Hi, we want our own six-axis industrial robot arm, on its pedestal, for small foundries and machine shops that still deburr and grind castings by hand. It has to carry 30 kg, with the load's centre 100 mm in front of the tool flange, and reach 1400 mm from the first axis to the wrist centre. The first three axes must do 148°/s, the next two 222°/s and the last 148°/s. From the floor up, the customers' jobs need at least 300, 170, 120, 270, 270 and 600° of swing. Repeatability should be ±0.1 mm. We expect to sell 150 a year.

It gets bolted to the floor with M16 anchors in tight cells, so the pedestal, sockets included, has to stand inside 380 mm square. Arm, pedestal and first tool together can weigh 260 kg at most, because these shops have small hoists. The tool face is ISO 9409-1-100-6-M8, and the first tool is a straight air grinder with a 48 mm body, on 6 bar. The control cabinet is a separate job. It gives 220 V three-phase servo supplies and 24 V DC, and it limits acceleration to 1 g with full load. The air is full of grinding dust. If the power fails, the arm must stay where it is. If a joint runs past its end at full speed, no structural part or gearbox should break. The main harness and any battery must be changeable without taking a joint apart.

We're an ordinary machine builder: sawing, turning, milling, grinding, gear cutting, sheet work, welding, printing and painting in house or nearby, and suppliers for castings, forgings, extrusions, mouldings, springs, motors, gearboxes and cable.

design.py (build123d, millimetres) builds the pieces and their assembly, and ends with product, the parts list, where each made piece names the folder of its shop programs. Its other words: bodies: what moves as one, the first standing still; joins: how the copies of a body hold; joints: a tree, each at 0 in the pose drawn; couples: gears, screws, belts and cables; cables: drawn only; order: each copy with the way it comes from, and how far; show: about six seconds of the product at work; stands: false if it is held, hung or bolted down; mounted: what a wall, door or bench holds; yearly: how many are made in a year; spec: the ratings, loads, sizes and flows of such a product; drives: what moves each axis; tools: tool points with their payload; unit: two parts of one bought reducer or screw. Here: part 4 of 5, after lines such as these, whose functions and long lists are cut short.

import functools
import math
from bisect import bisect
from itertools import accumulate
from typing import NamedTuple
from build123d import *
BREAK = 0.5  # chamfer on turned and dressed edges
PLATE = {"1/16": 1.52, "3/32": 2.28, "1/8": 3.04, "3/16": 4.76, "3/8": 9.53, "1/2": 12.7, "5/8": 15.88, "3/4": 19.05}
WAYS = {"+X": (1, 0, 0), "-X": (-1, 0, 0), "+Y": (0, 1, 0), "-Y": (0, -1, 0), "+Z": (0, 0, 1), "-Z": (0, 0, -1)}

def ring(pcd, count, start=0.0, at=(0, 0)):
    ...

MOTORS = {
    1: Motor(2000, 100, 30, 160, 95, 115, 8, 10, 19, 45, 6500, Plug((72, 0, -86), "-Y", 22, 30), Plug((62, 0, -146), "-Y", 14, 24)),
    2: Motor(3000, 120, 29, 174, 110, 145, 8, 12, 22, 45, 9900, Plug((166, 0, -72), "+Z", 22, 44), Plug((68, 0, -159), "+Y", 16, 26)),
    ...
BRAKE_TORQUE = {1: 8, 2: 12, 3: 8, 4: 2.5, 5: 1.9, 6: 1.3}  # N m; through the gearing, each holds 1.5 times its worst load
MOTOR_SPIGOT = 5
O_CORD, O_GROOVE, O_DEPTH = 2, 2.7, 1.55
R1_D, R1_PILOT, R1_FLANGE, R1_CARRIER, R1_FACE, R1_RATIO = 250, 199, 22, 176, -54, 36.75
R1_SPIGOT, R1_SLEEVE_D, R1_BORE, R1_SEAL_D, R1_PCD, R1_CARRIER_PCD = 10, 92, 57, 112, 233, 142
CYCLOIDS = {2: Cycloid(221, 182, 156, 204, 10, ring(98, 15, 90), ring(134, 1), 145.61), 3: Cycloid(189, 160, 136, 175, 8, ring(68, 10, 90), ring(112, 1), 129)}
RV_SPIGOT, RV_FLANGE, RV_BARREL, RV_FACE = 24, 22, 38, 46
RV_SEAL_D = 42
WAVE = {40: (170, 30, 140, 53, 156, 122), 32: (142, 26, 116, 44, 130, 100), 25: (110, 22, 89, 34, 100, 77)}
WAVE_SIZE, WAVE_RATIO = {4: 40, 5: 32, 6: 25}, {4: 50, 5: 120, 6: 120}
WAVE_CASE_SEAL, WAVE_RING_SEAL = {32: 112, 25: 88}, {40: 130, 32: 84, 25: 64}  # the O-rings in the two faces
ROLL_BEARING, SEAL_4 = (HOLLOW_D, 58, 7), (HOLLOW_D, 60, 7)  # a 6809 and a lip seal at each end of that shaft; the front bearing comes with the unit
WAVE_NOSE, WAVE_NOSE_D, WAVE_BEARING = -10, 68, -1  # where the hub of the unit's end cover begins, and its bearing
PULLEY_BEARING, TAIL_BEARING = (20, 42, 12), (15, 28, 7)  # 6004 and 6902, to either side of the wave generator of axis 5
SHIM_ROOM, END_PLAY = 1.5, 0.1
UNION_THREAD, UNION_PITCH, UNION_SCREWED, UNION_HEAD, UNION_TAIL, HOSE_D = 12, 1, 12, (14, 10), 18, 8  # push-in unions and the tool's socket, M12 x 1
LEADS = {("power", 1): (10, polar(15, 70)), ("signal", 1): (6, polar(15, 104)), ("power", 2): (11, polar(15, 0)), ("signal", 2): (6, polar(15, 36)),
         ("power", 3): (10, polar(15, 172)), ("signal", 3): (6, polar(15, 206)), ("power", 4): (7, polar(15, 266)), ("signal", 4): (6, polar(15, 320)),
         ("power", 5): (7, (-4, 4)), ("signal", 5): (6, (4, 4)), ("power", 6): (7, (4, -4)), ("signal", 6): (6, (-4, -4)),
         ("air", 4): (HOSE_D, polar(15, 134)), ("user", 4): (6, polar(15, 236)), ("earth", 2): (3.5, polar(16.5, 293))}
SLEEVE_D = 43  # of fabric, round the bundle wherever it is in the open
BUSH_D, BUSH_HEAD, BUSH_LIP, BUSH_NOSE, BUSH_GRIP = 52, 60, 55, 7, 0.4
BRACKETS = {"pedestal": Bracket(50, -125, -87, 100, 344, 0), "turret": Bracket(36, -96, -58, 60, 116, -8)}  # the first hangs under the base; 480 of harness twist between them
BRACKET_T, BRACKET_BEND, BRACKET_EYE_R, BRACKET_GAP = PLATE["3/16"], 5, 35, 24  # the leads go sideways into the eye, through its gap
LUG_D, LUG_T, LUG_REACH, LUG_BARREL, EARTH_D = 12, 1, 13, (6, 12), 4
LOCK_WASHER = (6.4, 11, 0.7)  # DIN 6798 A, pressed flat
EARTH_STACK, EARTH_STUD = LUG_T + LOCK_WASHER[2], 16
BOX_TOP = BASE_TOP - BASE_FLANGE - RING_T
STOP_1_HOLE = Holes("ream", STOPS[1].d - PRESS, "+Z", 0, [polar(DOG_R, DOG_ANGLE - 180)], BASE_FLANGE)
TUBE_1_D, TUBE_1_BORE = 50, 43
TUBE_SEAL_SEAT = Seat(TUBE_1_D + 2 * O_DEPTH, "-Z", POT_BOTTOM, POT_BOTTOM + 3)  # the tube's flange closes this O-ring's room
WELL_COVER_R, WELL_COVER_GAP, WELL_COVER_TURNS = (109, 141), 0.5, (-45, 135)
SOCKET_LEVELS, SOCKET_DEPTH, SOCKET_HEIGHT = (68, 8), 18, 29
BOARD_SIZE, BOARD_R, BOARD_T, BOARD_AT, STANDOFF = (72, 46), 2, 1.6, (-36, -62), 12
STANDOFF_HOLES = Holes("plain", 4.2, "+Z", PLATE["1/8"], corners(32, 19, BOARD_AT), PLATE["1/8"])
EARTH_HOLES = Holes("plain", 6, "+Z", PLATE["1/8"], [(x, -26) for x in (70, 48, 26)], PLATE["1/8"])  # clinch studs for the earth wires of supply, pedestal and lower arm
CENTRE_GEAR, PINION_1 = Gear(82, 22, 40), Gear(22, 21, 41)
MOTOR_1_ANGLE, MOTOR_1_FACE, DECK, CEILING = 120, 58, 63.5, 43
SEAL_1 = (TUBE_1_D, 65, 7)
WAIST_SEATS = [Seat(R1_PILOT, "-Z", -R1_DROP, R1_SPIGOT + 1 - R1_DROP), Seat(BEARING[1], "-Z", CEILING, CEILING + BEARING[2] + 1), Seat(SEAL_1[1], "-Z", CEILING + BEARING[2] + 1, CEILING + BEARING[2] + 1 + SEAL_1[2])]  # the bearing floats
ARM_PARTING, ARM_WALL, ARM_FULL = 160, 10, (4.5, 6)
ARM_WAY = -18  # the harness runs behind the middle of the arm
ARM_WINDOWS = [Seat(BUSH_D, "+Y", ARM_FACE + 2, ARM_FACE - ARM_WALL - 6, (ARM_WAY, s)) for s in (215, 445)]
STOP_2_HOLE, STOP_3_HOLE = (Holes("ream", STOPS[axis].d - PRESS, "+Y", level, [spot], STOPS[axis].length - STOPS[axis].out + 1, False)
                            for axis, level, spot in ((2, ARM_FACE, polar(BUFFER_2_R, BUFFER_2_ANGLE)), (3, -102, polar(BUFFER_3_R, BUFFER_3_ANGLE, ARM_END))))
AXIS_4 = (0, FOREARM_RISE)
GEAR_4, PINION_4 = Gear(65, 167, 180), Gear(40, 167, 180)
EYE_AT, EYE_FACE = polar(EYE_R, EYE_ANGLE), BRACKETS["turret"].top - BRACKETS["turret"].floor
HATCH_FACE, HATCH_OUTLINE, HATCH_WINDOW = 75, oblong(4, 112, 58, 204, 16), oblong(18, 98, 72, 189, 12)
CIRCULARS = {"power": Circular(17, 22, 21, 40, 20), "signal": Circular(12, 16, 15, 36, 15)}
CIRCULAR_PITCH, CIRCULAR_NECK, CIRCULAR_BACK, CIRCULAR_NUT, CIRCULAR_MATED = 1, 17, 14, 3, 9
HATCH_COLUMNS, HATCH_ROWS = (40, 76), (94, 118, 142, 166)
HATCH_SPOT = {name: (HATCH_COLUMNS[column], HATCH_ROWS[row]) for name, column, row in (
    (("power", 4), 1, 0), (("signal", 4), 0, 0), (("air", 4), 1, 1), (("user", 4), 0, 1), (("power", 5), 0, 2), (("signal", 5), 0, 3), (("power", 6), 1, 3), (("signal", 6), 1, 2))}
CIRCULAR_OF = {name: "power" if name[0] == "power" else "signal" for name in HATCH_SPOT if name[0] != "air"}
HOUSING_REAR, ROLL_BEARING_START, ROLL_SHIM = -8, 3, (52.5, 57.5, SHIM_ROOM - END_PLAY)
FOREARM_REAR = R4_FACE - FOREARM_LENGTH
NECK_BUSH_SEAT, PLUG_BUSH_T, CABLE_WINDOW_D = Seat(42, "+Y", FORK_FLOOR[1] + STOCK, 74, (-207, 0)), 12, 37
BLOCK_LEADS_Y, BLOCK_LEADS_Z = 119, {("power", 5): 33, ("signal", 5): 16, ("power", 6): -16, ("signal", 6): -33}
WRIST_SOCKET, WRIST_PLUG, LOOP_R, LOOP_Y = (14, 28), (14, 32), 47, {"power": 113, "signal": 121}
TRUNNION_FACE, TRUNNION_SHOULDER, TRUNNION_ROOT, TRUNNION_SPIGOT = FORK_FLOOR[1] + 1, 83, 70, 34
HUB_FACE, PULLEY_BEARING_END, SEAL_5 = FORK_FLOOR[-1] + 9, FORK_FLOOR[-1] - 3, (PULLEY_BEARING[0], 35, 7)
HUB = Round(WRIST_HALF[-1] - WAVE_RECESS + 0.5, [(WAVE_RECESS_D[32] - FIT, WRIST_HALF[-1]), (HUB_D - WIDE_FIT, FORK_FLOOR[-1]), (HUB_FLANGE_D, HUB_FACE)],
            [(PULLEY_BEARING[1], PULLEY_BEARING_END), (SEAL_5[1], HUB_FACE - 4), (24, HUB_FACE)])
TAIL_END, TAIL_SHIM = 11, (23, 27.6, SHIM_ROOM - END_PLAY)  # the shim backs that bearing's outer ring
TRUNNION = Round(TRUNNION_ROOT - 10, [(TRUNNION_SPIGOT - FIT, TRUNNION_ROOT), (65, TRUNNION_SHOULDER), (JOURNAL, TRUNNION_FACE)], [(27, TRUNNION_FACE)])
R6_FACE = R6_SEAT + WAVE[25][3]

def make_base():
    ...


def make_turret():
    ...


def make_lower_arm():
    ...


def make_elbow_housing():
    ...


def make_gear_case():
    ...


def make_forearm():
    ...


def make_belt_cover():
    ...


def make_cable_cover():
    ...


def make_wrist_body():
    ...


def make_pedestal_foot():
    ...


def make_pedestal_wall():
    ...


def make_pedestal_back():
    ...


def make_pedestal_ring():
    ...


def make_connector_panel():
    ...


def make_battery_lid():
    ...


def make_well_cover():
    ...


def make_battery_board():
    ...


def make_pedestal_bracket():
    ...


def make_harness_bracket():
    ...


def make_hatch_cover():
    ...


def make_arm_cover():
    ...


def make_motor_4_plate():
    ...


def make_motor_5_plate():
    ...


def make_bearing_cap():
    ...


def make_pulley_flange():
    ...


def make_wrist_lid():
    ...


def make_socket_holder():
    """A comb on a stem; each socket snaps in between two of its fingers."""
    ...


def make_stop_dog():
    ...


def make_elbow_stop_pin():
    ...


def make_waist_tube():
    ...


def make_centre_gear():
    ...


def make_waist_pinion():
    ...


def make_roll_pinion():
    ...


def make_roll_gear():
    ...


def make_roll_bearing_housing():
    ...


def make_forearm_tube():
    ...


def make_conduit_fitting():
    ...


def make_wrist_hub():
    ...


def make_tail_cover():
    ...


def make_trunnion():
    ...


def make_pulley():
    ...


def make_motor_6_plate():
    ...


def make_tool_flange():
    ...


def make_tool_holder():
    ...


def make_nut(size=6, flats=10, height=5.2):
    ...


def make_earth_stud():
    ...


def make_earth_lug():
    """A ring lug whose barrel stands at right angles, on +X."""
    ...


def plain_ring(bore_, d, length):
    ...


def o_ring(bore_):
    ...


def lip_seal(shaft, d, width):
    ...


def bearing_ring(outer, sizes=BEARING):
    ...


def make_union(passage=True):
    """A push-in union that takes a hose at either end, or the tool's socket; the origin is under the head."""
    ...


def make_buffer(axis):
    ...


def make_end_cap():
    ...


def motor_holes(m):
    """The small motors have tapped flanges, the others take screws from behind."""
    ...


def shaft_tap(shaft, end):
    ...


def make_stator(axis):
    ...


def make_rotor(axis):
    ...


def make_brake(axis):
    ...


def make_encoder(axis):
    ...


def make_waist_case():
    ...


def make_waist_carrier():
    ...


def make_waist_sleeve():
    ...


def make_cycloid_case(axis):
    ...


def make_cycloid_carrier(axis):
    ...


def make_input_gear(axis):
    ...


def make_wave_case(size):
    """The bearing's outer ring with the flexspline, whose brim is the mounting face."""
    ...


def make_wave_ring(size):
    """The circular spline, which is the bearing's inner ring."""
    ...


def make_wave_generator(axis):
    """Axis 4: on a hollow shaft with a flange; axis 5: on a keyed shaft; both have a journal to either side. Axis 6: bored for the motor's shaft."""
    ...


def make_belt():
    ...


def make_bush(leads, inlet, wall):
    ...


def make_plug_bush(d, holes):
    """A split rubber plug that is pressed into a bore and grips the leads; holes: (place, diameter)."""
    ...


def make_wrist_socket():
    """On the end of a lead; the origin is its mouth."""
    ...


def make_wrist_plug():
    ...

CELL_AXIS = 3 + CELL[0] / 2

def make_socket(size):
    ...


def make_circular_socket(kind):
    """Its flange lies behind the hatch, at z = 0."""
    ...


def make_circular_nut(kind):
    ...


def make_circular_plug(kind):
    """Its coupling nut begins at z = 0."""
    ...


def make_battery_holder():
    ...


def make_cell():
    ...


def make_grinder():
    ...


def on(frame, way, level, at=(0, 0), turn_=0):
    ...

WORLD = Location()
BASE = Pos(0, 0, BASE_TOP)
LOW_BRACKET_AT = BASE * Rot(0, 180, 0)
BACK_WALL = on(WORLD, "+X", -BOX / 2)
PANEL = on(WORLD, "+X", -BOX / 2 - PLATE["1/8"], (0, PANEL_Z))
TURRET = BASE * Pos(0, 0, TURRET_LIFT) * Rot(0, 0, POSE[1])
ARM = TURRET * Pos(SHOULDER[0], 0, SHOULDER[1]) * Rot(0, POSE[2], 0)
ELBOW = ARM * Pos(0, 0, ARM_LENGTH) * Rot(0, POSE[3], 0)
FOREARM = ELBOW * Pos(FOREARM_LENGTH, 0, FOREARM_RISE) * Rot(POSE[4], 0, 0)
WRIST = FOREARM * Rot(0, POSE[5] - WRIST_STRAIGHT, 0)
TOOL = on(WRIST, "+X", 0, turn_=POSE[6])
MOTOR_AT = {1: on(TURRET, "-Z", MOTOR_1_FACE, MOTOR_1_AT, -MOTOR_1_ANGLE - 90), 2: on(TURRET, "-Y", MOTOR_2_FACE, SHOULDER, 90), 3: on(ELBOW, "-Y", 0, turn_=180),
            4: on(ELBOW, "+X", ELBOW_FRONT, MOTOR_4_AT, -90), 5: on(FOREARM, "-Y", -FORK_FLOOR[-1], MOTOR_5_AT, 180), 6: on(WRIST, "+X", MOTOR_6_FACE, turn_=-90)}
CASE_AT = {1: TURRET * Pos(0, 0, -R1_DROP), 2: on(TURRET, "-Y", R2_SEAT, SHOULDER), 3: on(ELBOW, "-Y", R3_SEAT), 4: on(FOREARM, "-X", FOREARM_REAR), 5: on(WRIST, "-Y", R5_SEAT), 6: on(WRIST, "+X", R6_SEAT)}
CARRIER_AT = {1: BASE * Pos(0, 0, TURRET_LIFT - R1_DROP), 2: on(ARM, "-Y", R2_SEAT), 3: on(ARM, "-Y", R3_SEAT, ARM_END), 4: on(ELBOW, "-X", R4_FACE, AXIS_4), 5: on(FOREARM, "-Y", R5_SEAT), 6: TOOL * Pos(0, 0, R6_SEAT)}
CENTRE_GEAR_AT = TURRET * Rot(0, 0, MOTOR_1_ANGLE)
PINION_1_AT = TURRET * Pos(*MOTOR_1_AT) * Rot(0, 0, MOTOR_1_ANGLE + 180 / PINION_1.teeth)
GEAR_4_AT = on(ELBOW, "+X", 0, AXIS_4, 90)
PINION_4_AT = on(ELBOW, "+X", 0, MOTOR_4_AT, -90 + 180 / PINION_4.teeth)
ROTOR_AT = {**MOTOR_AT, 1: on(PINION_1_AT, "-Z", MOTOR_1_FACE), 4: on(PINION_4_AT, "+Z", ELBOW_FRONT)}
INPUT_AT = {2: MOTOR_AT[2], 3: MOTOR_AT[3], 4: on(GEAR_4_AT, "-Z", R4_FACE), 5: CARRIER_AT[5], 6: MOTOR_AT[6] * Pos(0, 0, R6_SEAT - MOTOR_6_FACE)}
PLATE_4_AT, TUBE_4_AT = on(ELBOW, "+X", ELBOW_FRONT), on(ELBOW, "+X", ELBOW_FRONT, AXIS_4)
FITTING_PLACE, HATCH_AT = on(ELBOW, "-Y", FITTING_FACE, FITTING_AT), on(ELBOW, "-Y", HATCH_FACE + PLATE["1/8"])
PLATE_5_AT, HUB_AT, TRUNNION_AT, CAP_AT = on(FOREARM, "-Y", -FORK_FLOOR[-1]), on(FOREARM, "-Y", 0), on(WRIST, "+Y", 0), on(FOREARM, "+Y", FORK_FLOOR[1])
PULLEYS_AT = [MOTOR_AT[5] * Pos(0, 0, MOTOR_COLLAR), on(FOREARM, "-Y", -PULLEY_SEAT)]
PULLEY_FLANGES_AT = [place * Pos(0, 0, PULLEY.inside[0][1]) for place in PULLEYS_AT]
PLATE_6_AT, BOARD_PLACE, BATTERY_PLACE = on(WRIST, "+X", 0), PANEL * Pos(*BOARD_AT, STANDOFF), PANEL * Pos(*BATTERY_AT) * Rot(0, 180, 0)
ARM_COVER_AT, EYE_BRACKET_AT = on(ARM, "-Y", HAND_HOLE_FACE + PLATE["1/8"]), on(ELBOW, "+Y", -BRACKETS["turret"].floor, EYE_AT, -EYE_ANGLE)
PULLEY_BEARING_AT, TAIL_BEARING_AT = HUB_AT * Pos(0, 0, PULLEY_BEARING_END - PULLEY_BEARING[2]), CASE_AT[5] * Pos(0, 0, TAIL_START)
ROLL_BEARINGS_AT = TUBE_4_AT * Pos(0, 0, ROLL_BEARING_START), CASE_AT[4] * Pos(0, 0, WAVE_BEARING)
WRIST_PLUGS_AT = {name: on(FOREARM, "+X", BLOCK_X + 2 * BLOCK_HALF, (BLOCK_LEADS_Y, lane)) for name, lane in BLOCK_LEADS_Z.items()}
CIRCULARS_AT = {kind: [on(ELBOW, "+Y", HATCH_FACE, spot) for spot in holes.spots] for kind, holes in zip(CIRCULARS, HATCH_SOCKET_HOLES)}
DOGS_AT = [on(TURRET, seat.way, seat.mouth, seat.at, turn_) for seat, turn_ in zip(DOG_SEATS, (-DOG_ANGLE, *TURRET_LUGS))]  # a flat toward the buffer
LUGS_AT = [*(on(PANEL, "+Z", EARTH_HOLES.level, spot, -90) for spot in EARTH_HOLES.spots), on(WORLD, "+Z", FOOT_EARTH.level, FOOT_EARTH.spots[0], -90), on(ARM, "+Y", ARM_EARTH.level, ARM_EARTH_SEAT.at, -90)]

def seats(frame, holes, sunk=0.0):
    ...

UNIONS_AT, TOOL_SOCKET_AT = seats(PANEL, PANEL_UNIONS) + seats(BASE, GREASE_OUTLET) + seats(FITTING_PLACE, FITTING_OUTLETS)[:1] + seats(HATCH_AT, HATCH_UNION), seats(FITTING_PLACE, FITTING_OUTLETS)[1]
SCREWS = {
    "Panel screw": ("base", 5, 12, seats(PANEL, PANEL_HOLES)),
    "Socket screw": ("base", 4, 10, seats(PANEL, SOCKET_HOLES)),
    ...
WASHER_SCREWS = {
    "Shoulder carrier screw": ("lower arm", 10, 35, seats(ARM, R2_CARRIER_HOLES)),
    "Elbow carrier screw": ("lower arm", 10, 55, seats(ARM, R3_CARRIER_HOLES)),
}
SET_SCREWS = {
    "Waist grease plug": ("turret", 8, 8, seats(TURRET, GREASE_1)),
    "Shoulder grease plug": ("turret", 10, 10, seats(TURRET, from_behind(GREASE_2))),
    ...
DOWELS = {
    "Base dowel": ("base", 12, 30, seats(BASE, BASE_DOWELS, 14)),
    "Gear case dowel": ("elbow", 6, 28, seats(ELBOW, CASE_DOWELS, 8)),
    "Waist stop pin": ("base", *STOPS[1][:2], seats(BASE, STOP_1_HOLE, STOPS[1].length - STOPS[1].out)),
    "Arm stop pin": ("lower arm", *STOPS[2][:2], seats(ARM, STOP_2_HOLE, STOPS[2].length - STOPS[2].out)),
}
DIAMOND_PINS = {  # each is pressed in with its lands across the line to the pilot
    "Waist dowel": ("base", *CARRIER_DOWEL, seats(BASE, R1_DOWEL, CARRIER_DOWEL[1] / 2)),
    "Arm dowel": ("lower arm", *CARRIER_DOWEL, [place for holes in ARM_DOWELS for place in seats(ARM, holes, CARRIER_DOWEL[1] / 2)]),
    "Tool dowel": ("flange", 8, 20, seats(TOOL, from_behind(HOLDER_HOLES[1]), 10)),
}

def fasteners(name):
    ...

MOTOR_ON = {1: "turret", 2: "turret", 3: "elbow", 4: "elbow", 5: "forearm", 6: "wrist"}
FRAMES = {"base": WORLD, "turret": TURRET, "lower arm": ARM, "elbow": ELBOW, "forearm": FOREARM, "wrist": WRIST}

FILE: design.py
class Trunk(NamedTuple):
    """A bundle's centre line as (link, point), and the radius of its bends."""
    corners: list
    bend: float

    def frame(self, straight):
        """The direction of that straight and the two directions across it, carried along without twist."""
        ways = [(b - a).normalized() for (_, a), (_, b) in zip(self.corners, self.corners[1:])][:straight + 1]
        across = Vector(-1, 0, 0)
        for before, along in zip(ways, ways[1:]):
            across = across.rotate(Axis((0, 0, 0), before.cross(along)), before.get_angle(along))
        return ways[-1], across, ways[-1].cross(across)

    def passes(self, slot, k):
        """Where the lead in that slot passes corner k, and its bend radius there."""
        (before, u, v), after = self.frame(max(k - 1, 0)), self.frame(k)[0]
        offset, mitre = u * slot[0] + v * slot[1], before + after
        inward = (after - before * after.dot(before)).normalized() if after.cross(before).length > 1e-6 else Vector()
        return self.corners[k][0], self.corners[k][1] + offset - before * (offset.dot(mitre) / before.dot(mitre)), self.bend - offset.dot(inward)

    def run(self, slot, first=0, last=None):
        return [self.passes(slot, k) for k in range(first, len(self.corners) if last is None else last + 1)]

    def bush_at(self, straight, frame, way, level, at=(0, 0)):
        """A bush on that face, turned so that its holes lie as the leads do on that straight."""
        place = on(frame, way, level, at)
        return Plane(place.position, x_dir=self.frame(straight)[1], z_dir=Plane(place).z_dir).location


def corner(link, *xyz):
    return link, (FRAMES[link] * Pos(*xyz)).position


# The main harness: a loop in the pedestal that lets the panel come out, up axis 1, a loop behind the shoulder, through the lower arm, a loop behind the elbow, and a fan of leads to the hatch
ARM_STANDOFF, ARM_MIDDLE, HATCH_OUTSIDE = -70, -212, HATCH_FACE + PLATE["1/8"]
FAN_START, FAN_HEIGHTS, PIN_FACE = (-56, 150, sum(HATCH_ROWS) / len(HATCH_ROWS)), (147, 158), HATCH_FACE - CIRCULAR_BACK
PLUG_START = CIRCULAR_NECK - CIRCULAR_MATED
TRUNK = Trunk([corner("base", -98, 0, 130), corner("base", -98, 0, 40), corner("base", 0, 0, 40), corner("turret", 0, 0, 215), corner("turret", -165, 35, 270),
               corner("lower arm", -110, -5, 390), corner("lower arm", ARM_WAY, ARM_STANDOFF, 325),
               *(corner("lower arm", ARM_WAY, y, ARM_WINDOWS[k].at[1]) for y, k in ((ARM_STANDOFF, 0), (ARM_MIDDLE, 0), (ARM_MIDDLE, 1), (ARM_STANDOFF, 1))),
               corner("lower arm", -185, -55, 470), corner("elbow", EYE_AT[0], -25, EYE_AT[1]), corner("elbow", EYE_AT[0], FAN_START[1], EYE_AT[1]),
               corner("elbow", EYE_AT[0], *FAN_START[1:]), corner("elbow", *FAN_START)], 48)
UP_AXIS_1, DOWN_THE_ARM, INTO_ARM, OUT_OF_ARM, THROUGH_EYE = 2, 6, 7, 9, 12  # the corners at which these straights begin
# The forearm's loom: from its sockets in the hatch, in a loop that lets the hatch come off, and along axis 4
LOOM_X, LOOM_Y = -8, 33
FOREARM_TRUNK = Trunk([corner("elbow", LOOM_X, LOOM_Y, HATCH_ROWS[-1]), corner("elbow", LOOM_X, LOOM_Y, 80), corner("elbow", 88, LOOM_Y, 80), corner("elbow", 124, *AXIS_4), corner("forearm", -322, 0, 0)], 28)
ALONG_AXIS_4 = 3
# The leads that end in the elbow lie in service loops under motor 4: with all of them connected, the hatch comes 120 off and lets a hand in
HATCH_TRAVEL = 120
SERVICE_LOOPS = {
    ("power", 4): [(76, 40, 94), (9, -63, 144), (95, -46, 169), (100, -28, 102), (70, 0, 136)],
    ("signal", 4): [(40, 4, 94), (85, -18, 139), (87, -42, 107), (64, -35, 81), (19, 0, 133)],
    ("air", 4): [(76, -36, 118), (102, -59, 149), (129, 7, 164), (-20, 21, 128), (39, -69, 162)],
    ("user", 4): [(40, 36, 118), (113, -25, 101), (-3, -31, 104), (55, -11, 178), (57, -70, 162)],
}
# Where the leads pass the neck bush: those of the loom, and those that come with motor 5
NECK_WAYS, MOTOR_5_WAYS = {("power", 5): (-2, 13), ("signal", 5): (-10, 5), ("power", 6): (-10, -5), ("signal", 6): (-3, -13)}, {"power": (7, -8), "signal": (8, 3)}
NECK_LEVELS = {("power", 5): 47, ("signal", 5): 47, ("power", 6): 37, ("signal", 6): 37}
MOTOR_5_LANES, UNDER_SOCKETS = {"power": (-72, -26), "signal": (-81, -18)}, 103  # these run forward under the sockets, and turn back into their plugs
TRUNNION_WAYS = {"power": -5, "signal": 5}


def route(d, *corners_):
    """Corners as (link, point) or (link, point, bend radius); the first kind gets the least radius that the lead bears."""
    return d, [c if len(c) == 3 else (*c, 3.3 * d) for c in corners_]


def beyond(link, place, out):
    return link, (place * Pos(0, 0, out)).position


def mouth(kind, axis, out=0):
    """The point that lies so far in front of a motor's plug."""
    p = getattr(MOTORS[axis], kind)
    return MOTOR_ON[axis], (MOTOR_AT[axis] * Pos(Vector(p.at) + Vector(WAYS[p.way]) * (p.neck + out))).position


def barrel(link, lug, out=0):
    """The point that lies so far in front of an earth lug's barrel."""
    return beyond(link, LUGS_AT[lug] * Pos(LUG_REACH, 0), LUG_BARREL[1] + out)


def main_lead(kind, axis):
    """From the panel to one of motors 1 to 3, to the arm's earth screw, or to its plug on the hatch."""
    d, slot = LEADS[kind, axis]
    if kind == "earth":
        start, end = [barrel("base", 2, out) for out in (-8, 18)], [barrel("lower arm", 4, out) for out in (24, -8)]
        return route(d, *start, TRUNK.passes(slot, 0)[:2], *TRUNK.run(slot, 1, DOWN_THE_ARM), *end)
    if kind == "air":
        start = [beyond("base", UNIONS_AT[0], -out) for out in (UNION_TAIL, 52)]
    else:
        mates = sorted((name for name in LEADS if name[0] in (("power",) if kind == "power" else ("signal", "user"))), key=lambda name: LEADS[name][1][1])
        pin = PANEL * Pos(15 * (mates.index((kind, axis)) - (len(mates) - 1) / 2), SOCKET_LEVELS[kind != "power"])
        start = [beyond("base", pin, out) for out in (SOCKET_DEPTH, 61 if kind == "power" else 45)]
    start += [TRUNK.passes(slot, 0)[:2], *TRUNK.run(slot, 1, {1: UP_AXIS_1, 2: UP_AXIS_1, 3: THROUGH_EYE}.get(axis))]
    if axis > 3:
        x, z = HATCH_SPOT[kind, axis]
        end = HATCH_OUTSIDE + UNION_HEAD[1] if kind == "air" else HATCH_FACE + PLUG_START + CIRCULARS[CIRCULAR_OF[kind, axis]].length
        return route(d, *start[:-1], start[-1][:2], corner("elbow", x, FAN_HEIGHTS[HATCH_COLUMNS.index(x)], z), corner("elbow", x, end, z))
    branch = {
        1: [corner("turret", *slot, MOTOR_1_FACE - getattr(MOTORS[1], kind).at[2] + 10)],
        2: [corner("turret", *slot, 280), corner("turret", 45, -62, 298)] if kind == "power" else [corner("turret", *slot, 204), corner("turret", 40, 60, 204)],
        3: [("elbow", start[-1][1] + TRUNK.frame(THROUGH_EYE)[0] * (135 if kind == "power" else 160))],
    }[axis]
    return route(d, *start, *branch, mouth(kind, axis, {1: 22, 2: 48 if kind == "power" else 34, 3: 30}[axis]), mouth(kind, axis))


def in_neck_bush(spot, y):
    return corner("forearm", NECK_BUSH_SEAT.at[0] + spot[0], y, NECK_BUSH_SEAT.at[1] + spot[1])


def forearm_lead(kind, axis):
    """From the hatch to the fitting, to motor 4, or to a socket under the cable cover."""
    (d, slot), (x, z) = LEADS[kind, axis], HATCH_SPOT[kind, axis]
    start = corner("elbow", x, HATCH_OUTSIDE - UNION_TAIL if kind == "air" else PIN_FACE, z)
    if axis == 4:
        outlet = {"air": UNIONS_AT[3], "user": TOOL_SOCKET_AT}.get(kind)
        end = beyond("elbow", outlet, -UNION_SCREWED) if outlet else mouth(kind, 4)
        return route(d, start, *(corner("elbow", *spot) for spot in SERVICE_LOOPS[kind, axis]), end)
    spot, socket = NECK_WAYS[kind, axis], WRIST_PLUGS_AT[kind, axis]
    return route(d, start, *(corner("elbow", u, LOOM_Y + slot[1], z) for u in (x, LOOM_X - slot[0])), *FOREARM_TRUNK.run(slot, 1, ALONG_AXIS_4), FOREARM_TRUNK.passes(slot, ALONG_AXIS_4 + 1)[:2],
                 corner("forearm", -272, NECK_LEVELS[kind, axis], spot[1]), in_neck_bush(spot, 48), in_neck_bush(spot, BLOCK_LEADS_Y), *(beyond("forearm", socket, -WRIST_SOCKET[1] - out) for out in (10, 0)))


def motor_5_lead(kind):
    """A lead that comes with motor 5: straight out sideways through the neck bush, and round into its plug. Unplugged, it comes out with the motor."""
    spot, (turn_x, lane), plug_ = MOTOR_5_WAYS[kind], MOTOR_5_LANES[kind], WRIST_PLUGS_AT[kind, 5]
    return route(LEADS[kind, 5][0], mouth(kind, 5), mouth(kind, 5, 6), in_neck_bush(spot, NECK_BUSH_SEAT.floor - 8), in_neck_bush(spot, UNDER_SOCKETS + 7), corner("forearm", -160, UNDER_SOCKETS, lane),
                 corner("forearm", turn_x, UNDER_SOCKETS, lane), corner("forearm", turn_x, BLOCK_LEADS_Y, BLOCK_LEADS_Z[kind, 5]), beyond("forearm", plug_, WRIST_PLUG[1]))


def pigtail(kind):
    """A lead that comes with motor 6: from its plug under the cable cover, round axis 5 and in through the trunnion."""
    y, z = LOOP_Y[kind], TRUNNION_WAYS[kind]
    loop = [("forearm", corner("wrist", u, y, v)[1], LOOP_R) for u, v in ring(2 * LOOP_R / math.cos(math.radians(22.5)), 8, -67.5)[:4]]
    return route(LEADS[kind, 6][0], *(beyond("forearm", WRIST_PLUGS_AT[kind, 6], WRIST_PLUG[1] + out) for out in (0, 15)), *loop,
                 corner("wrist", -LOOP_R, y, LOOP_R), corner("wrist", -LOOP_R, y, z), corner("wrist", 0, y, z), corner("wrist", 0, 45, z), mouth(kind, 6, 28), mouth(kind, 6))


def fabric_sleeves():
    """Laced round the main harness from bush to bush, and on to the fan, once it is drawn in."""
    at_arm = [corner("lower arm", ARM_WAY, window.mouth + 5, window.at[1]) for window in ARM_WINDOWS]
    at_eye = [corner("elbow", EYE_AT[0], EYE_FACE + out, EYE_AT[1]) for out in (-BRACKET_T - BUSH_NOSE - 1, 5)]
    return [route(SLEEVE_D, corner("turret", 0, 0, BRACKETS["turret"].top + 50), *TRUNK.run((0, 0), UP_AXIS_1 + 1, INTO_ARM), at_arm[0]),
            route(SLEEVE_D, at_arm[1], *TRUNK.run((0, 0), OUT_OF_ARM + 1, THROUGH_EYE), at_eye[0]), route(SLEEVE_D, at_eye[1], *TRUNK.run((0, 0), THROUGH_EYE + 1))]


def stations(path):
    """Rounds the corners of a path: the points where its straights begin and end, each with its link and direction."""
    ways = [(b[1] - a[1]).normalized() for a, b in zip(path, path[1:])]
    wanted = [0, *(r * math.tan(math.radians(a.get_angle(b) / 2)) for (_, _, r), a, b in zip(path[1:], ways, ways[1:])), 0]
    room = [min(1, 0.98 * (b[1] - a[1]).length / max(wanted[k] + wanted[k + 1], 0.01)) for k, (a, b) in enumerate(zip(path, path[1:]))]
    out = [(path[0][0], path[0][1], ways[0])]
    for k in range(1, len(path) - 1):
        back = max(wanted[k] * min(room[k - 1], room[k]), 0.5)
        out += [(path[k][0], path[k][1] - ways[k - 1] * back, ways[k - 1]), (path[k][0], path[k][1] + ways[k] * back, ways[k])]
    out.append((path[-1][0], path[-1][1], ways[-1]))
    return [[link, [round(v, 2) for v in at], [round(v, 4) for v in way]] for link, at, way in out]


def cable(finish, d, path):
    return {"d": d, "finish": finish, "through": stations(path)}


def panel_lead(d, finish, *points):
    return cable(finish, *route(d, *(("base", (PANEL * Pos(*p)).position) for p in points)))


ARM_LEADS, ARM_BUSH_WALL = [name for name in LEADS if name[1] > 2], ARM_WALL + 4.5
NECK_LEADS = [((u, -v), LEADS[name][0]) for name, (u, v) in (*NECK_WAYS.items(), *(((kind, 5), spot) for kind, spot in MOTOR_5_WAYS.items()))]
TRUNNION_LEADS = [((0, -z), LEADS[kind, 6][0]) for kind, z in TRUNNION_WAYS.items()]

if __name__ == "__main__":
    wall, pulley, pulley_flange, socket = make_pedestal_wall(), make_pulley(), make_pulley_flange(), make_socket("24B")
    dog, earth_stud, earth_lug, earth_nut, wrist_socket = make_stop_dog(), make_earth_stud(), make_earth_lug(), make_nut(), make_wrist_socket()
    well_cover, harness_bracket, bracket_bush, wrist_plug = make_well_cover(), make_harness_bracket(), make_bush(LEADS, False, BRACKET_T), make_wrist_plug()
    assembly = Compound(children=[
        WORLD * make_pedestal_foot(),  # Pedestal foot-1
        BACK_WALL * make_pedestal_back(),  # Pedestal back-1
        *[Rot(0, 0, 90 * k) * BACK_WALL * wall for k in (1, 2, 3)],  # Pedestal wall
        Pos(0, 0, BOX_TOP) * make_pedestal_ring(),  # Pedestal ring-1
        PANEL * make_connector_panel(),  # Connector panel-1
        PANEL * Pos(0, SOCKET_LEVELS[0]) * socket,  # Power socket-1
        PANEL * Pos(0, SOCKET_LEVELS[1]) * socket,  # Encoder socket-1
        *[PANEL * Pos(*spot) * plain_ring(3, STANDOFF_HOLES.size, STANDOFF) for spot in STANDOFF_HOLES.spots],  # Standoff
        BOARD_PLACE * make_battery_board(),  # Battery board-1
        BATTERY_PLACE * make_battery_holder(),  # Battery holder-1
        on(BATTERY_PLACE, "+Y", 0, (0, CELL_AXIS)) * make_cell(),  # Cell-1
        BATTERY_PLACE * make_battery_lid(),  # Battery lid-1
        *[place * make_union() for place in UNIONS_AT],  # Union
        *[PANEL * Pos(*spot) * earth_stud for spot in EARTH_HOLES.spots],  # Earth screw
        *[place * earth_lug for place in LUGS_AT],  # Earth lug
        *[place * Pos(0, 0, LUG_T) * plain_ring(*LOCK_WASHER) for place in LUGS_AT],  # Earth washer
        *[place * Pos(0, 0, EARTH_STACK) * earth_nut for place in LUGS_AT[:3]],  # Earth nut
        BASE * make_base(),  # Base-1
        *[BASE * Rot(0, 0, turn_) * well_cover for turn_ in WELL_COVER_TURNS],  # Well cover
        BASE * make_waist_tube(),  # Waist tube-1
        BASE * Pos(0, 0, (TUBE_SEAL_SEAT.mouth + TUBE_SEAL_SEAT.floor) / 2) * o_ring(TUBE_1_D - 1),  # Tube O-ring-1
        LOW_BRACKET_AT * make_pedestal_bracket(),  # Pedestal bracket-1
        TRUNK.bush_at(UP_AXIS_1, BASE, "+Z", BRACKET_T - BRACKETS["pedestal"].top) * bracket_bush,  # Bracket bush-1
        TRUNK.bush_at(UP_AXIS_1, TURRET, "+Z", BRACKETS["turret"].top) * bracket_bush,  # Bracket bush-2
        seats(BASE, STOP_1_HOLE)[0] * make_buffer(1),  # Waist buffer-1
        CASE_AT[1] * make_waist_case(),  # Waist reducer case-1
        CARRIER_AT[1] * make_waist_carrier(),  # Waist reducer carrier-1
        CENTRE_GEAR_AT * make_waist_sleeve(),  # Waist reducer input-1
        CASE_AT[1] * Pos(0, 0, R1_SPIGOT / 2) * o_ring(R1_PILOT - 3),  # Waist case O-ring-1
        CARRIER_AT[1] * Pos(0, 0, R1_FACE + O_DEPTH / 2) * o_ring(R1_SEAL_D),  # Waist carrier O-ring-1
        CENTRE_GEAR_AT * make_centre_gear(),  # Centre gear-1
        PINION_1_AT * make_waist_pinion(),  # Waist pinion-1
        *[place * bearing_ring(False) for place in (TURRET * Pos(0, 0, CEILING), TRUNNION_AT * Pos(0, 0, TRUNNION_SHOULDER))],  # Bearing inner ring
        *[place * bearing_ring(True) for place in (TURRET * Pos(0, 0, CEILING), TRUNNION_AT * Pos(0, 0, TRUNNION_SHOULDER))],  # Bearing outer ring
        on(TURRET, "-Z", WAIST_SEATS[2].floor) * lip_seal(*SEAL_1),  # Waist seal-1
        TURRET * make_turret(),  # Turret-1
        *[place * dog for place in DOGS_AT],  # Stop dog
        *[place * harness_bracket for place in (TURRET, EYE_BRACKET_AT)],  # Harness bracket
        CASE_AT[2] * make_cycloid_case(2),  # Shoulder reducer case-1
        CARRIER_AT[2] * make_cycloid_carrier(2),  # Shoulder reducer carrier-1
        INPUT_AT[2] * make_input_gear(2),  # Shoulder reducer input-1
        CASE_AT[3] * make_cycloid_case(3),  # Elbow reducer case-1
        CARRIER_AT[3] * make_cycloid_carrier(3),  # Elbow reducer carrier-1
        INPUT_AT[3] * make_input_gear(3),  # Elbow reducer input-1
        CASE_AT[2] * Pos(0, 0, -RV_SPIGOT / 2) * o_ring(CYCLOIDS[2].pilot - 3),  # Shoulder case O-ring-1
        CASE_AT[3] * Pos(0, 0, -RV_SPIGOT / 2) * o_ring(CYCLOIDS[3].pilot - 3),  # Elbow case O-ring-1
        *[CARRIER_AT[k] * Pos(0, 0, RV_FACE - O_DEPTH / 2) * o_ring(RV_SEAL_D) for k in (2, 3)],  # Carrier O-ring
        ARM * make_lower_arm(),  # Lower arm-1
        ARM_COVER_AT * make_arm_cover(),  # Arm cover-1
        seats(ARM, STOP_2_HOLE)[0] * make_buffer(2),  # Shoulder buffer-1
        seats(ARM, STOP_3_HOLE)[0] * make_elbow_stop_pin(),  # Elbow stop pin-1
        seats(ARM, STOP_3_HOLE)[0] * make_buffer(3),  # Elbow buffer-1
        TRUNK.bush_at(INTO_ARM, ARM, "+Y", ARM_WINDOWS[0].mouth, ARM_WINDOWS[0].at) * make_bush(ARM_LEADS, True, ARM_BUSH_WALL),  # Shoulder bush-1
        TRUNK.bush_at(OUT_OF_ARM, ARM, "+Y", ARM_WINDOWS[1].mouth, ARM_WINDOWS[1].at) * make_bush(ARM_LEADS, False, ARM_BUSH_WALL),  # Arm bush-1
        ELBOW * make_elbow_housing(),  # Elbow housing-1
        FITTING_PLACE * make_conduit_fitting(),  # Conduit fitting-1
        TOOL_SOCKET_AT * make_union(False),  # Tool socket-1
        HATCH_AT * make_hatch_cover(),  # Hatch cover-1
        *[place * make_circular_socket("power") for place in CIRCULARS_AT["power"]],  # Elbow socket
        *[place * Pos(0, 0, PLATE["1/8"]) * make_circular_nut("power") for place in CIRCULARS_AT["power"]],  # Elbow socket nut
        *[place * Pos(0, 0, PLUG_START) * make_circular_plug("power") for place in CIRCULARS_AT["power"]],  # Elbow plug
        *[place * make_circular_socket("signal") for place in CIRCULARS_AT["signal"]],  # Signal socket
        *[place * Pos(0, 0, PLATE["1/8"]) * make_circular_nut("signal") for place in CIRCULARS_AT["signal"]],  # Signal socket nut
        *[place * Pos(0, 0, PLUG_START) * make_circular_plug("signal") for place in CIRCULARS_AT["signal"]],  # Signal plug
        TRUNK.bush_at(THROUGH_EYE, ELBOW, "+Y", EYE_FACE, EYE_AT) * make_bush(ARM_LEADS, False, BRACKET_T),  # Elbow bush-1
        PLATE_4_AT * make_motor_4_plate(),  # Roll motor plate-1
        TUBE_4_AT * make_forearm_tube(),  # Forearm tube-1
        TUBE_4_AT * make_roll_bearing_housing(),  # Roll bearing housing-1
        ROLL_BEARINGS_AT[0] * bearing_ring(False, ROLL_BEARING),  # Roll bearing inner ring-1
        ROLL_BEARINGS_AT[0] * bearing_ring(True, ROLL_BEARING),  # Roll bearing outer ring-1
        ROLL_BEARINGS_AT[0] * Pos(0, 0, -SHIM_ROOM) * plain_ring(*ROLL_SHIM),  # Roll shim-1
        *[place * lip_seal(*SEAL_4) for place in (TUBE_4_AT * Pos(0, 0, HOUSING_REAR), CASE_AT[4] * Pos(0, 0, WAVE_NOSE))],  # Roll seal
        ELBOW * make_gear_case(),  # Gear case-1
        GEAR_4_AT * make_roll_gear(),  # Roll gear-1
        PINION_4_AT * make_roll_pinion(),  # Roll pinion-1
        CASE_AT[4] * make_wave_case(40),  # Roll reducer case-1
        CARRIER_AT[4] * make_wave_ring(40),  # Roll reducer ring-1
        CARRIER_AT[4] * Pos(0, 0, WAVE[40][3] - O_DEPTH / 2) * o_ring(WAVE_RING_SEAL[40]),  # Roll ring O-ring-1
        INPUT_AT[4] * make_wave_generator(4),  # Roll reducer input-1
        ROLL_BEARINGS_AT[1] * bearing_ring(False, ROLL_BEARING),  # Roll reducer inner race-1
        ROLL_BEARINGS_AT[1] * bearing_ring(True, ROLL_BEARING),  # Roll reducer outer race-1
        FOREARM * make_forearm(),  # Forearm-1
        FOREARM * make_belt_cover(),  # Belt cover-1
        FOREARM * make_cable_cover(),  # Cable cover-1
        on(FOREARM, "+Y", NECK_BUSH_SEAT.floor, NECK_BUSH_SEAT.at) * make_plug_bush(NECK_BUSH_SEAT.d, NECK_LEADS),  # Neck bush-1
        FOREARM * make_socket_holder(),  # Socket holder-1
        *[place * wrist_socket for place in WRIST_PLUGS_AT.values()],  # Wrist socket
        *[place * wrist_plug for place in WRIST_PLUGS_AT.values()],  # Wrist plug
        PLATE_5_AT * make_motor_5_plate(),  # Pitch motor plate-1
        *[place * pulley for place in PULLEYS_AT],  # Pulley
        *[place * pulley_flange for place in PULLEY_FLANGES_AT],  # Pulley flange
        PULLEYS_AT[1] * Pos(0, 0, 4) * make_belt(),  # Belt-1
        HUB_AT * make_wrist_hub(),  # Wrist hub-1
        CASE_AT[5] * make_wave_case(32),  # Pitch reducer case-1
        CARRIER_AT[5] * make_wave_ring(32),  # Pitch reducer ring-1
        INPUT_AT[5] * make_wave_generator(5),  # Pitch reducer input-1
        PULLEY_BEARING_AT * bearing_ring(False, PULLEY_BEARING),  # Pulley bearing inner ring-1
        PULLEY_BEARING_AT * bearing_ring(True, PULLEY_BEARING),  # Pulley bearing outer ring-1
        on(HUB_AT, "-Z", HUB.inside[1][1]) * lip_seal(*SEAL_5),  # Pitch seal-1
        CASE_AT[5] * make_tail_cover(),  # Tail cover-1
        TAIL_BEARING_AT * bearing_ring(False, TAIL_BEARING),  # Tail bearing inner ring-1
        TAIL_BEARING_AT * bearing_ring(True, TAIL_BEARING),  # Tail bearing outer ring-1
        TAIL_BEARING_AT * Pos(0, 0, -SHIM_ROOM) * plain_ring(*TAIL_SHIM),  # Tail shim-1
        CASE_AT[5] * Pos(0, 0, O_DEPTH / 2) * o_ring(WAVE_CASE_SEAL[32]),  # Pitch case O-ring-1
        CASE_AT[6] * Pos(0, 0, O_DEPTH / 2) * o_ring(WAVE_CASE_SEAL[25]),  # Wrist case O-ring-1
        CARRIER_AT[5] * Pos(0, 0, WAVE[32][3] - O_DEPTH / 2) * o_ring(WAVE_RING_SEAL[32]),  # Pitch ring O-ring-1
        CARRIER_AT[6] * Pos(0, 0, WAVE[25][3] - O_DEPTH / 2) * o_ring(WAVE_RING_SEAL[25]),  # Wrist ring O-ring-1
        TRUNNION_AT * make_trunnion(),  # Trunnion-1
        TRUNNION_AT * Pos(0, 0, TRUNNION.start) * make_plug_bush(TRUNNION.inside[0][0], TRUNNION_LEADS),  # Trunnion bush-1
        CAP_AT * make_bearing_cap(),  # Bearing cap-1
        WRIST * make_wrist_body(),  # Wrist body-1
        WRIST * make_wrist_lid(),  # Wrist lid-1
        PLATE_6_AT * make_motor_6_plate(),  # Twist motor plate-1
        CASE_AT[6] * make_wave_case(25),  # Twist reducer case-1
        CARRIER_AT[6] * make_wave_ring(25),  # Twist reducer ring-1
        INPUT_AT[6] * make_wave_generator(6),  # Twist reducer input-1
        TOOL * make_tool_flange(),  # Tool flange-1
        TOOL * Pos(0, 0, R6_FACE + BREAK) * make_end_cap(),  # End cap-1
        TOOL * make_tool_holder(),  # Tool holder-1
        TOOL * make_grinder(),  # Air grinder-1
        MOTOR_AT[1] * make_stator(1),  # Waist motor stator-1
        ROTOR_AT[1] * make_rotor(1),  # Waist motor rotor-1
        MOTOR_AT[1] * make_brake(1),  # Waist motor brake-1
        MOTOR_AT[1] * make_encoder(1),  # Waist motor encoder-1
        MOTOR_AT[1] * Pos(0, 0, MOTOR_SPIGOT / 2) * o_ring(MOTORS[1].pilot - 3),  # Waist motor O-ring-1
        MOTOR_AT[2] * make_stator(2),  # Shoulder motor stator-1
        ROTOR_AT[2] * make_rotor(2),  # Shoulder motor rotor-1
        MOTOR_AT[2] * make_brake(2),  # Shoulder motor brake-1
        MOTOR_AT[2] * make_encoder(2),  # Shoulder motor encoder-1
        MOTOR_AT[2] * Pos(0, 0, MOTOR_SPIGOT / 2) * o_ring(MOTORS[2].pilot - 3),  # Shoulder motor O-ring-1
        MOTOR_AT[3] * make_stator(3),  # Elbow motor stator-1
        ROTOR_AT[3] * make_rotor(3),  # Elbow motor rotor-1
        MOTOR_AT[3] * make_brake(3),  # Elbow motor brake-1
        MOTOR_AT[3] * make_encoder(3),  # Elbow motor encoder-1
        MOTOR_AT[3] * Pos(0, 0, MOTOR_SPIGOT / 2) * o_ring(MOTORS[3].pilot - 3),  # Elbow motor O-ring-1
        MOTOR_AT[4] * make_stator(4),  # Roll motor stator-1
        ROTOR_AT[4] * make_rotor(4),  # Roll motor rotor-1
        MOTOR_AT[4] * make_brake(4),  # Roll motor brake-1
        MOTOR_AT[4] * make_encoder(4),  # Roll motor encoder-1
        MOTOR_AT[4] * Pos(0, 0, MOTOR_SPIGOT / 2) * o_ring(MOTORS[4].pilot - 3),  # Roll motor O-ring-1
        MOTOR_AT[5] * make_stator(5),  # Pitch motor stator-1
        ROTOR_AT[5] * make_rotor(5),  # Pitch motor rotor-1
        MOTOR_AT[5] * make_brake(5),  # Pitch motor brake-1
        MOTOR_AT[5] * make_encoder(5),  # Pitch motor encoder-1
        MOTOR_AT[6] * make_stator(6),  # Twist motor stator-1
        ROTOR_AT[6] * make_rotor(6),  # Twist motor rotor-1
        MOTOR_AT[6] * make_brake(6),  # Twist motor brake-1
        MOTOR_AT[6] * make_encoder(6),  # Twist motor encoder-1

        MOTOR_AT[6] * Pos(0, 0, MOTOR_SPIGOT / 2) * o_ring(MOTORS[6].pilot - 3),  # Twist motor O-ring-1
        *fasteners("Panel screw"),  # Panel screw
        *fasteners("Socket screw"),  # Socket screw
        *fasteners("Board screw"),  # Board screw
        *fasteners("Battery screw"),  # Battery screw
        *fasteners("Battery lid screw"),  # Battery lid screw
        *fasteners("Pedestal earth screw"),  # Pedestal earth screw
        *fasteners("Pedestal bracket screw"),  # Pedestal bracket screw
        *fasteners("Base bolt"),  # Base bolt
        *fasteners("Waist carrier screw"),  # Waist carrier screw
        *fasteners("Waist tube screw"),  # Waist tube screw
        *fasteners("Well cover screw"),  # Well cover screw
        *fasteners("Waist case screw"),  # Waist case screw
        *fasteners("Centre gear screw"),  # Centre gear screw
        *fasteners("Waist motor screw"),  # Waist motor screw
        *fasteners("Bracket screw"),  # Bracket screw
        *fasteners("Shoulder case screw"),  # Shoulder case screw
        *fasteners("Shoulder motor screw"),  # Shoulder motor screw
        *fasteners("Shoulder input screw"),  # Shoulder input screw
        *fasteners("Shoulder carrier screw"),  # Shoulder carrier screw
        *fasteners("Arm earth screw"),  # Arm earth screw
        *fasteners("Arm cover screw"),  # Arm cover screw
        *fasteners("Elbow carrier screw"),  # Elbow carrier screw
        *fasteners("Elbow case screw"),  # Elbow case screw
        *fasteners("Elbow motor screw"),  # Elbow motor screw
        *fasteners("Elbow input screw"),  # Elbow input screw
        *fasteners("Fitting screw"),  # Fitting screw
        *fasteners("Hatch screw"),  # Hatch screw
        *fasteners("Elbow bracket screw"),  # Elbow bracket screw
        *fasteners("Gear case screw"),  # Gear case screw
        *fasteners("Roll motor screw"),  # Roll motor screw
        *fasteners("Roll plate screw"),  # Roll plate screw
        *fasteners("Roll housing screw"),  # Roll housing screw
        *fasteners("Forearm tube screw"),  # Forearm tube screw
        *fasteners("Roll ring screw"),  # Roll ring screw
        *fasteners("Roll gear screw"),  # Roll gear screw
        *fasteners("Roll case screw"),  # Roll case screw
        *fasteners("Pitch motor screw"),  # Pitch motor screw
        *fasteners("Tension screw"),  # Tension screw
        *fasteners("Pitch ring screw"),  # Pitch ring screw
        *fasteners("Hub screw"),  # Hub screw
        *fasteners("Cap screw"),  # Cap screw
        *fasteners("Wrist socket screw"),  # Wrist socket screw
        *fasteners("Belt cover screw"),  # Belt cover screw
        *fasteners("Cable cover screw"),  # Cable cover screw
        *fasteners("Motor pulley screw"),  # Motor pulley screw
        *fasteners("Wrist pulley screw"),  # Wrist pulley screw
        *fasteners("Pitch case screw"),  # Pitch case screw
        *fasteners("Trunnion screw"),  # Trunnion screw
        *fasteners("Twist motor screw"),  # Twist motor screw
        *fasteners("Twist case screw"),  # Twist case screw
        *fasteners("Lid screw"),  # Lid screw
        *fasteners("Twist input screw"),  # Twist input screw
        *fasteners("Flange screw"),  # Flange screw
        *fasteners("Holder screw"),  # Holder screw
        *fasteners("Waist grease plug"),  # Waist grease plug
        *fasteners("Shoulder grease plug"),  # Shoulder grease plug
        *fasteners("Arm grease plug"),  # Arm grease plug
        *fasteners("Elbow grease plug"),  # Elbow grease plug
        *fasteners("Fork plug"),  # Fork plug
        *fasteners("Gear case plug"),  # Gear case plug
        *fasteners("Gear case drain plug"),  # Gear case drain plug
        *fasteners("Lifting plug"),  # Lifting plug
        *fasteners("Hub plug"),  # Hub plug
        *fasteners("Flange plug"),  # Flange plug
        *fasteners("Waist pinion screw"),  # Waist pinion screw
        *fasteners("Roll pinion screw"),  # Roll pinion screw
        *fasteners("Grinder screw"),  # Grinder screw
        *fasteners("Base dowel"),  # Base dowel
        *fasteners("Waist dowel"),  # Waist dowel
        *fasteners("Arm dowel"),  # Arm dowel
        *fasteners("Gear case dowel"),  # Gear case dowel
        *fasteners("Tool dowel"),  # Tool dowel
        *fasteners("Waist stop pin"),  # Waist stop pin
        *fasteners("Arm stop pin"),  # Arm stop pin
    ])


# ---------------------------------------------------------------- the product
JOINT_NAMES = {1: "Waist", 2: "Shoulder", 3: "Elbow", 4: "Roll", 5: "Pitch", 6: "Twist"}
LINKS = ["base", "turret", "lower arm", "elbow", "forearm", "wrist", "flange"]
ORANGE, BLACK, DARK = "#fa500a paint", "#2b2b2b paint", "#45484a paint"
PAINTED_SCREWS = ("Shoulder carrier screw", "Shoulder case screw", "Gear case screw", "Belt cover screw", "Cable cover screw")
FASTENERS = {**SCREWS, **WASHER_SCREWS, **SET_SCREWS, **DOWELS, **DIAMOND_PINS}
CIRCULAR_NAMES = {"power": ("Elbow socket", "Elbow socket nut", "Elbow plug"), "signal": ("Signal socket", "Signal socket nut", "Signal plug")}
COUNTS = {**{name: len(row[3]) for name, row in FASTENERS.items()}, **{name: len(CIRCULARS_AT[kind]) for kind, names in CIRCULAR_NAMES.items() for name in names},
          "Earth screw": len(EARTH_HOLES.spots), "Earth nut": len(EARTH_HOLES.spots), "Stop dog": len(DOGS_AT), "Wrist socket": len(WRIST_PLUGS_AT), "Wrist plug": len(WRIST_PLUGS_AT)}


def xyz(frame, *at):
    return [round(v, 3) for v in (frame * Pos(*at)).position]


def way(frame, name):
    return [round(v, 5) for v in (frame * Pos(WAYS[name])).position - frame.position]


def threads(*patterns):
    return [{"male": False, "d": h.size, "pitch": h.pitch, "from": xyz(p, 0, 0, 0), "to": xyz(p, 0, 0, -h.depth)} for h in patterns if h.kind == "tap" for p in seats(WORLD, h)]


def male_thread(d, pitch, length):
    return [{"male": True, "d": d, "pitch": pitch, "from": [0, 0, 0], "to": [0, 0, -length]}]


def made(name, material, finish, folder=None):
    return {name: {"folder": folder or name.lower().replace(" ", "_"), "material": material, "finish": finish}}


def unit(bought, finish, material="steel", **parts):
    """The pieces of one bought unit: name=(grams, tapped holes...)."""
    return {name.replace("_", " "): {"bought": bought, "finish": finish, "material": material, "grams": grams, **({"threads": threads(*taps)} if threads(*taps) else {})} for name, (grams, *taps) in parts.items()}


def motor_pieces(axis):
    m, name = MOTORS[axis], JOINT_NAMES[axis]
    parts = {"stator": (0.58 * m.grams, motor_holes(m)), "rotor": (0.22 * m.grams, shaft_tap(m.shaft, m.shaft_length)), "brake": (0.16 * m.grams,), "encoder": (0.04 * m.grams,)}
    extras = {5: ", leads of 0.3 m", 6: ", shaft seal, leads of 0.6 m"}.get(axis, ", shaft seal")
    return unit(f"AC servo motor {m.watts} W 220 V 3000 rpm, frame {m.frame}, with 24 V brake of {BRAKE_TORQUE[axis]} N m, 23-bit absolute encoder{extras}", DARK, **{f"{name}_motor_{k}": v for k, v in parts.items()})


def circular_pieces(kind, poles, grams):
    """A socket with its lock nut and its plug; grams: of each."""
    c, spans = CIRCULARS[kind], ((True, 0, CIRCULAR_NECK), (False, 0, CIRCULAR_NUT), (False, 0, CIRCULAR_MATED))
    return {name: {"bought": f"keyed circular connector M{c.thread} x {CIRCULAR_PITCH}, {poles}, IP67: panel socket with lock nut, and cable plug", "finish": "nickel", "material": "brass", "grams": weight,
                   "threads": [{"male": male, "d": c.thread, "pitch": CIRCULAR_PITCH, "from": [0, 0, start], "to": [0, 0, end]}]} for name, weight, (male, start, end) in zip(CIRCULAR_NAMES[kind], grams, spans)}


def copies(*names):
    return [f"{name}-{k + 1}" for name in names for k in range(COUNTS.get(name, 1))]


def motor(axis, parts=("stator", "rotor", "brake", "encoder")):
    return copies(*(f"{JOINT_NAMES[axis]} motor {part}" for part in parts))


def put(names, frame, direction, travel):
    return {"put": [c for n in names.split(", ") for c in ([n] if n[0] == "@" or n[-1].isdigit() else copies(n))], "from": way(frame, direction), "travel": travel}


def drive_in(name, travel=None):
    """Screws, plugs and dowels go in along their own axis."""
    _, _, length, places = FASTENERS[name]
    return put(name, places[0], "+Z", travel or length + 5)


def stretch(name):
    """An O-ring is stretched over its spigot."""
    return {"put": [name], "in_place": "opened"}


def first(*names):
    return {"put": [c for n in names for c in ([n] if n[-1].isdigit() else copies(n))]}


def group(name, *steps_):
    return {"group": name, "steps": list(steps_)}


def hinge(name, on_, moves, frame, direction, **more):
    return {"name": name, "type": "hinge", "on": on_, "moves": moves, "at": xyz(frame, 0, 0, 0), "axis": way(frame, direction), **more}


BODIES = {
    "base": copies("Pedestal foot"),
    "turret": copies("Turret", "Stop dog", "Waist reducer case", "Waist case O-ring", "Bearing outer ring", "Waist seal", "Harness bracket", "Shoulder reducer case", "Shoulder case O-ring",
                     "Waist motor O-ring", "Shoulder motor O-ring") + ["Bracket bush-2"],
    "lower arm": copies("Lower arm", "Arm cover", "Shoulder reducer carrier", "Elbow reducer carrier", "Carrier O-ring", "Shoulder buffer", "Elbow stop pin", "Elbow buffer", "Shoulder bush", "Arm bush")
                 + ["Carrier O-ring-2", "Earth lug-5", "Earth washer-5"],
    "elbow": copies("Elbow housing", "Elbow reducer case", "Conduit fitting", "Tool socket", "Hatch cover", *CIRCULAR_NAMES["power"], *CIRCULAR_NAMES["signal"], "Elbow bush", "Roll motor plate",
                    "Roll bearing housing", "Roll bearing outer ring", "Roll shim", "Forearm tube", "Roll seal",
                    "Gear case", "Roll reducer ring", "Elbow motor O-ring", "Roll motor O-ring", "Elbow case O-ring", "Roll ring O-ring") + ["Harness bracket-2", "Union-4", "Union-5"],
    "forearm": copies("Forearm", "Roll reducer case", "Roll reducer outer race", "Neck bush", "Belt cover", "Cable cover", "Pitch motor plate", "Belt", "Wrist hub", "Pitch reducer ring", "Pitch ring O-ring", "Pitch seal",
                      "Pulley bearing outer ring", "Bearing cap", "Socket holder", "Wrist socket", "Wrist plug") + ["Bearing outer ring-2", "Roll seal-2"],
    "wrist": copies("Wrist body", "Pitch reducer case", "Tail cover", "Tail bearing outer ring", "Tail shim", "Pitch case O-ring", "Wrist case O-ring", "Trunnion", "Trunnion bush", "Wrist lid", "Twist motor plate",
                    "Twist motor O-ring", "Twist reducer case") + ["Bearing inner ring-2"],
    "flange": copies("Tool flange", "Twist reducer ring", "Wrist ring O-ring", "End cap", "Tool holder", "Air grinder"),
    "centre gear": copies("Centre gear", "Waist reducer input", "Bearing inner ring"),
    "input 4": copies("Roll gear", "Roll reducer input", "Roll reducer inner race", "Roll bearing inner ring"),
    "input 5": copies("Pitch reducer input", "Pulley bearing inner ring", "Tail bearing inner ring") + ["Pulley-2", "Pulley flange-2"],
    "rotor 1": copies("Waist pinion"), "rotor 2": copies("Shoulder reducer input"), "rotor 3": copies("Elbow reducer input"),
    "rotor 4": copies("Roll pinion"), "rotor 5": copies("Pulley", "Pulley flange"), "rotor 6": copies("Twist reducer input"),
}
for axis_, link_ in MOTOR_ON.items():
    BODIES[link_] += motor(axis_, ("stator", "brake", "encoder"))
    BODIES[f"rotor {axis_}"] += motor(axis_, ("rotor",))
for name_, (link_, *_) in FASTENERS.items():
    BODIES[link_] += copies(name_)

AXES = {1: (TURRET, "+Z"), 2: (ARM, "+Y"), 3: (ELBOW, "+Y"), 4: (FOREARM * Pos(FOREARM_REAR, 0, 0), "+X"), 5: (WRIST, "+Y"), 6: (TOOL * Pos(0, 0, R6_FACE), "+Z")}
RATIOS = {1: R1_RATIO * CENTRE_GEAR.teeth / PINION_1.teeth, 2: CYCLOIDS[2].ratio, 3: CYCLOIDS[3].ratio, 4: WAVE_RATIO[4] * GEAR_4.teeth / PINION_4.teeth, 5: WAVE_RATIO[5], 6: WAVE_RATIO[6] + 1}
EFFICIENCY = {1: 0.8, 2: 0.85, 3: 0.85, 4: 0.68, 5: 0.68, 6: 0.7}
SPEED = {1: 148, 2: 148, 3: 148, 4: 222, 5: 222, 6: 148}
# What each reducer bears steadily and when speeding up, in N m: its rated torque, or on axis 6, which holds no weight, its limit on the average.
# The drives are limited to these, that of axis 3 to what the elbow needs.
# The bearing of axis 4 takes a tilt of 849 N m: 30 kg give it 550 at 1 g, 720 when the brakes drop, and 820 at the peak of drive 3. Axis 5 then sees 310 of its 459 N m.
LIMITS = {1: (1176, 2940), 2: (1225, 3062), 3: (784, 1400), 4: (178, 523), 5: (178, 459), 6: (140, 217)}


def drive(axis):
    """At the joint: the motor's torque through the gearing and its losses, three times that at peak, within the reducer's limits."""
    torque = MOTORS[axis].watts / (3000 * math.tau / 60) * RATIOS[axis] * EFFICIENCY[axis]
    rated, peak = (int(min(factor * torque, limit)) for factor, limit in zip((1, 3), LIMITS[axis]))
    return {"joint": f"axis {axis}", "by": motor(axis, ("stator", "rotor")), "rated": rated, "peak": peak, "speed": SPEED[axis], "brake": True}


LEAD_FINISH = {"air": "#3a5fa8 plastic", "earth": "yellow plastic"}
WALLS = ["Pedestal back-1", "Pedestal wall-1", "Pedestal wall-2", "Pedestal wall-3"]
ORDER = [
    first("Pedestal foot"), *(put(name, WORLD, "+Z", BOX_TOP) for name in WALLS), put("Pedestal ring", WORLD, "+Z", 30), put("Base dowel", WORLD, "+Z", 40),
    put("Earth lug-4", WORLD, "+Z", BOX_TOP + 30), put("Earth washer-4", WORLD, "+Z", BOX_TOP + 30), drive_in("Pedestal earth screw", BOX_TOP + 30),
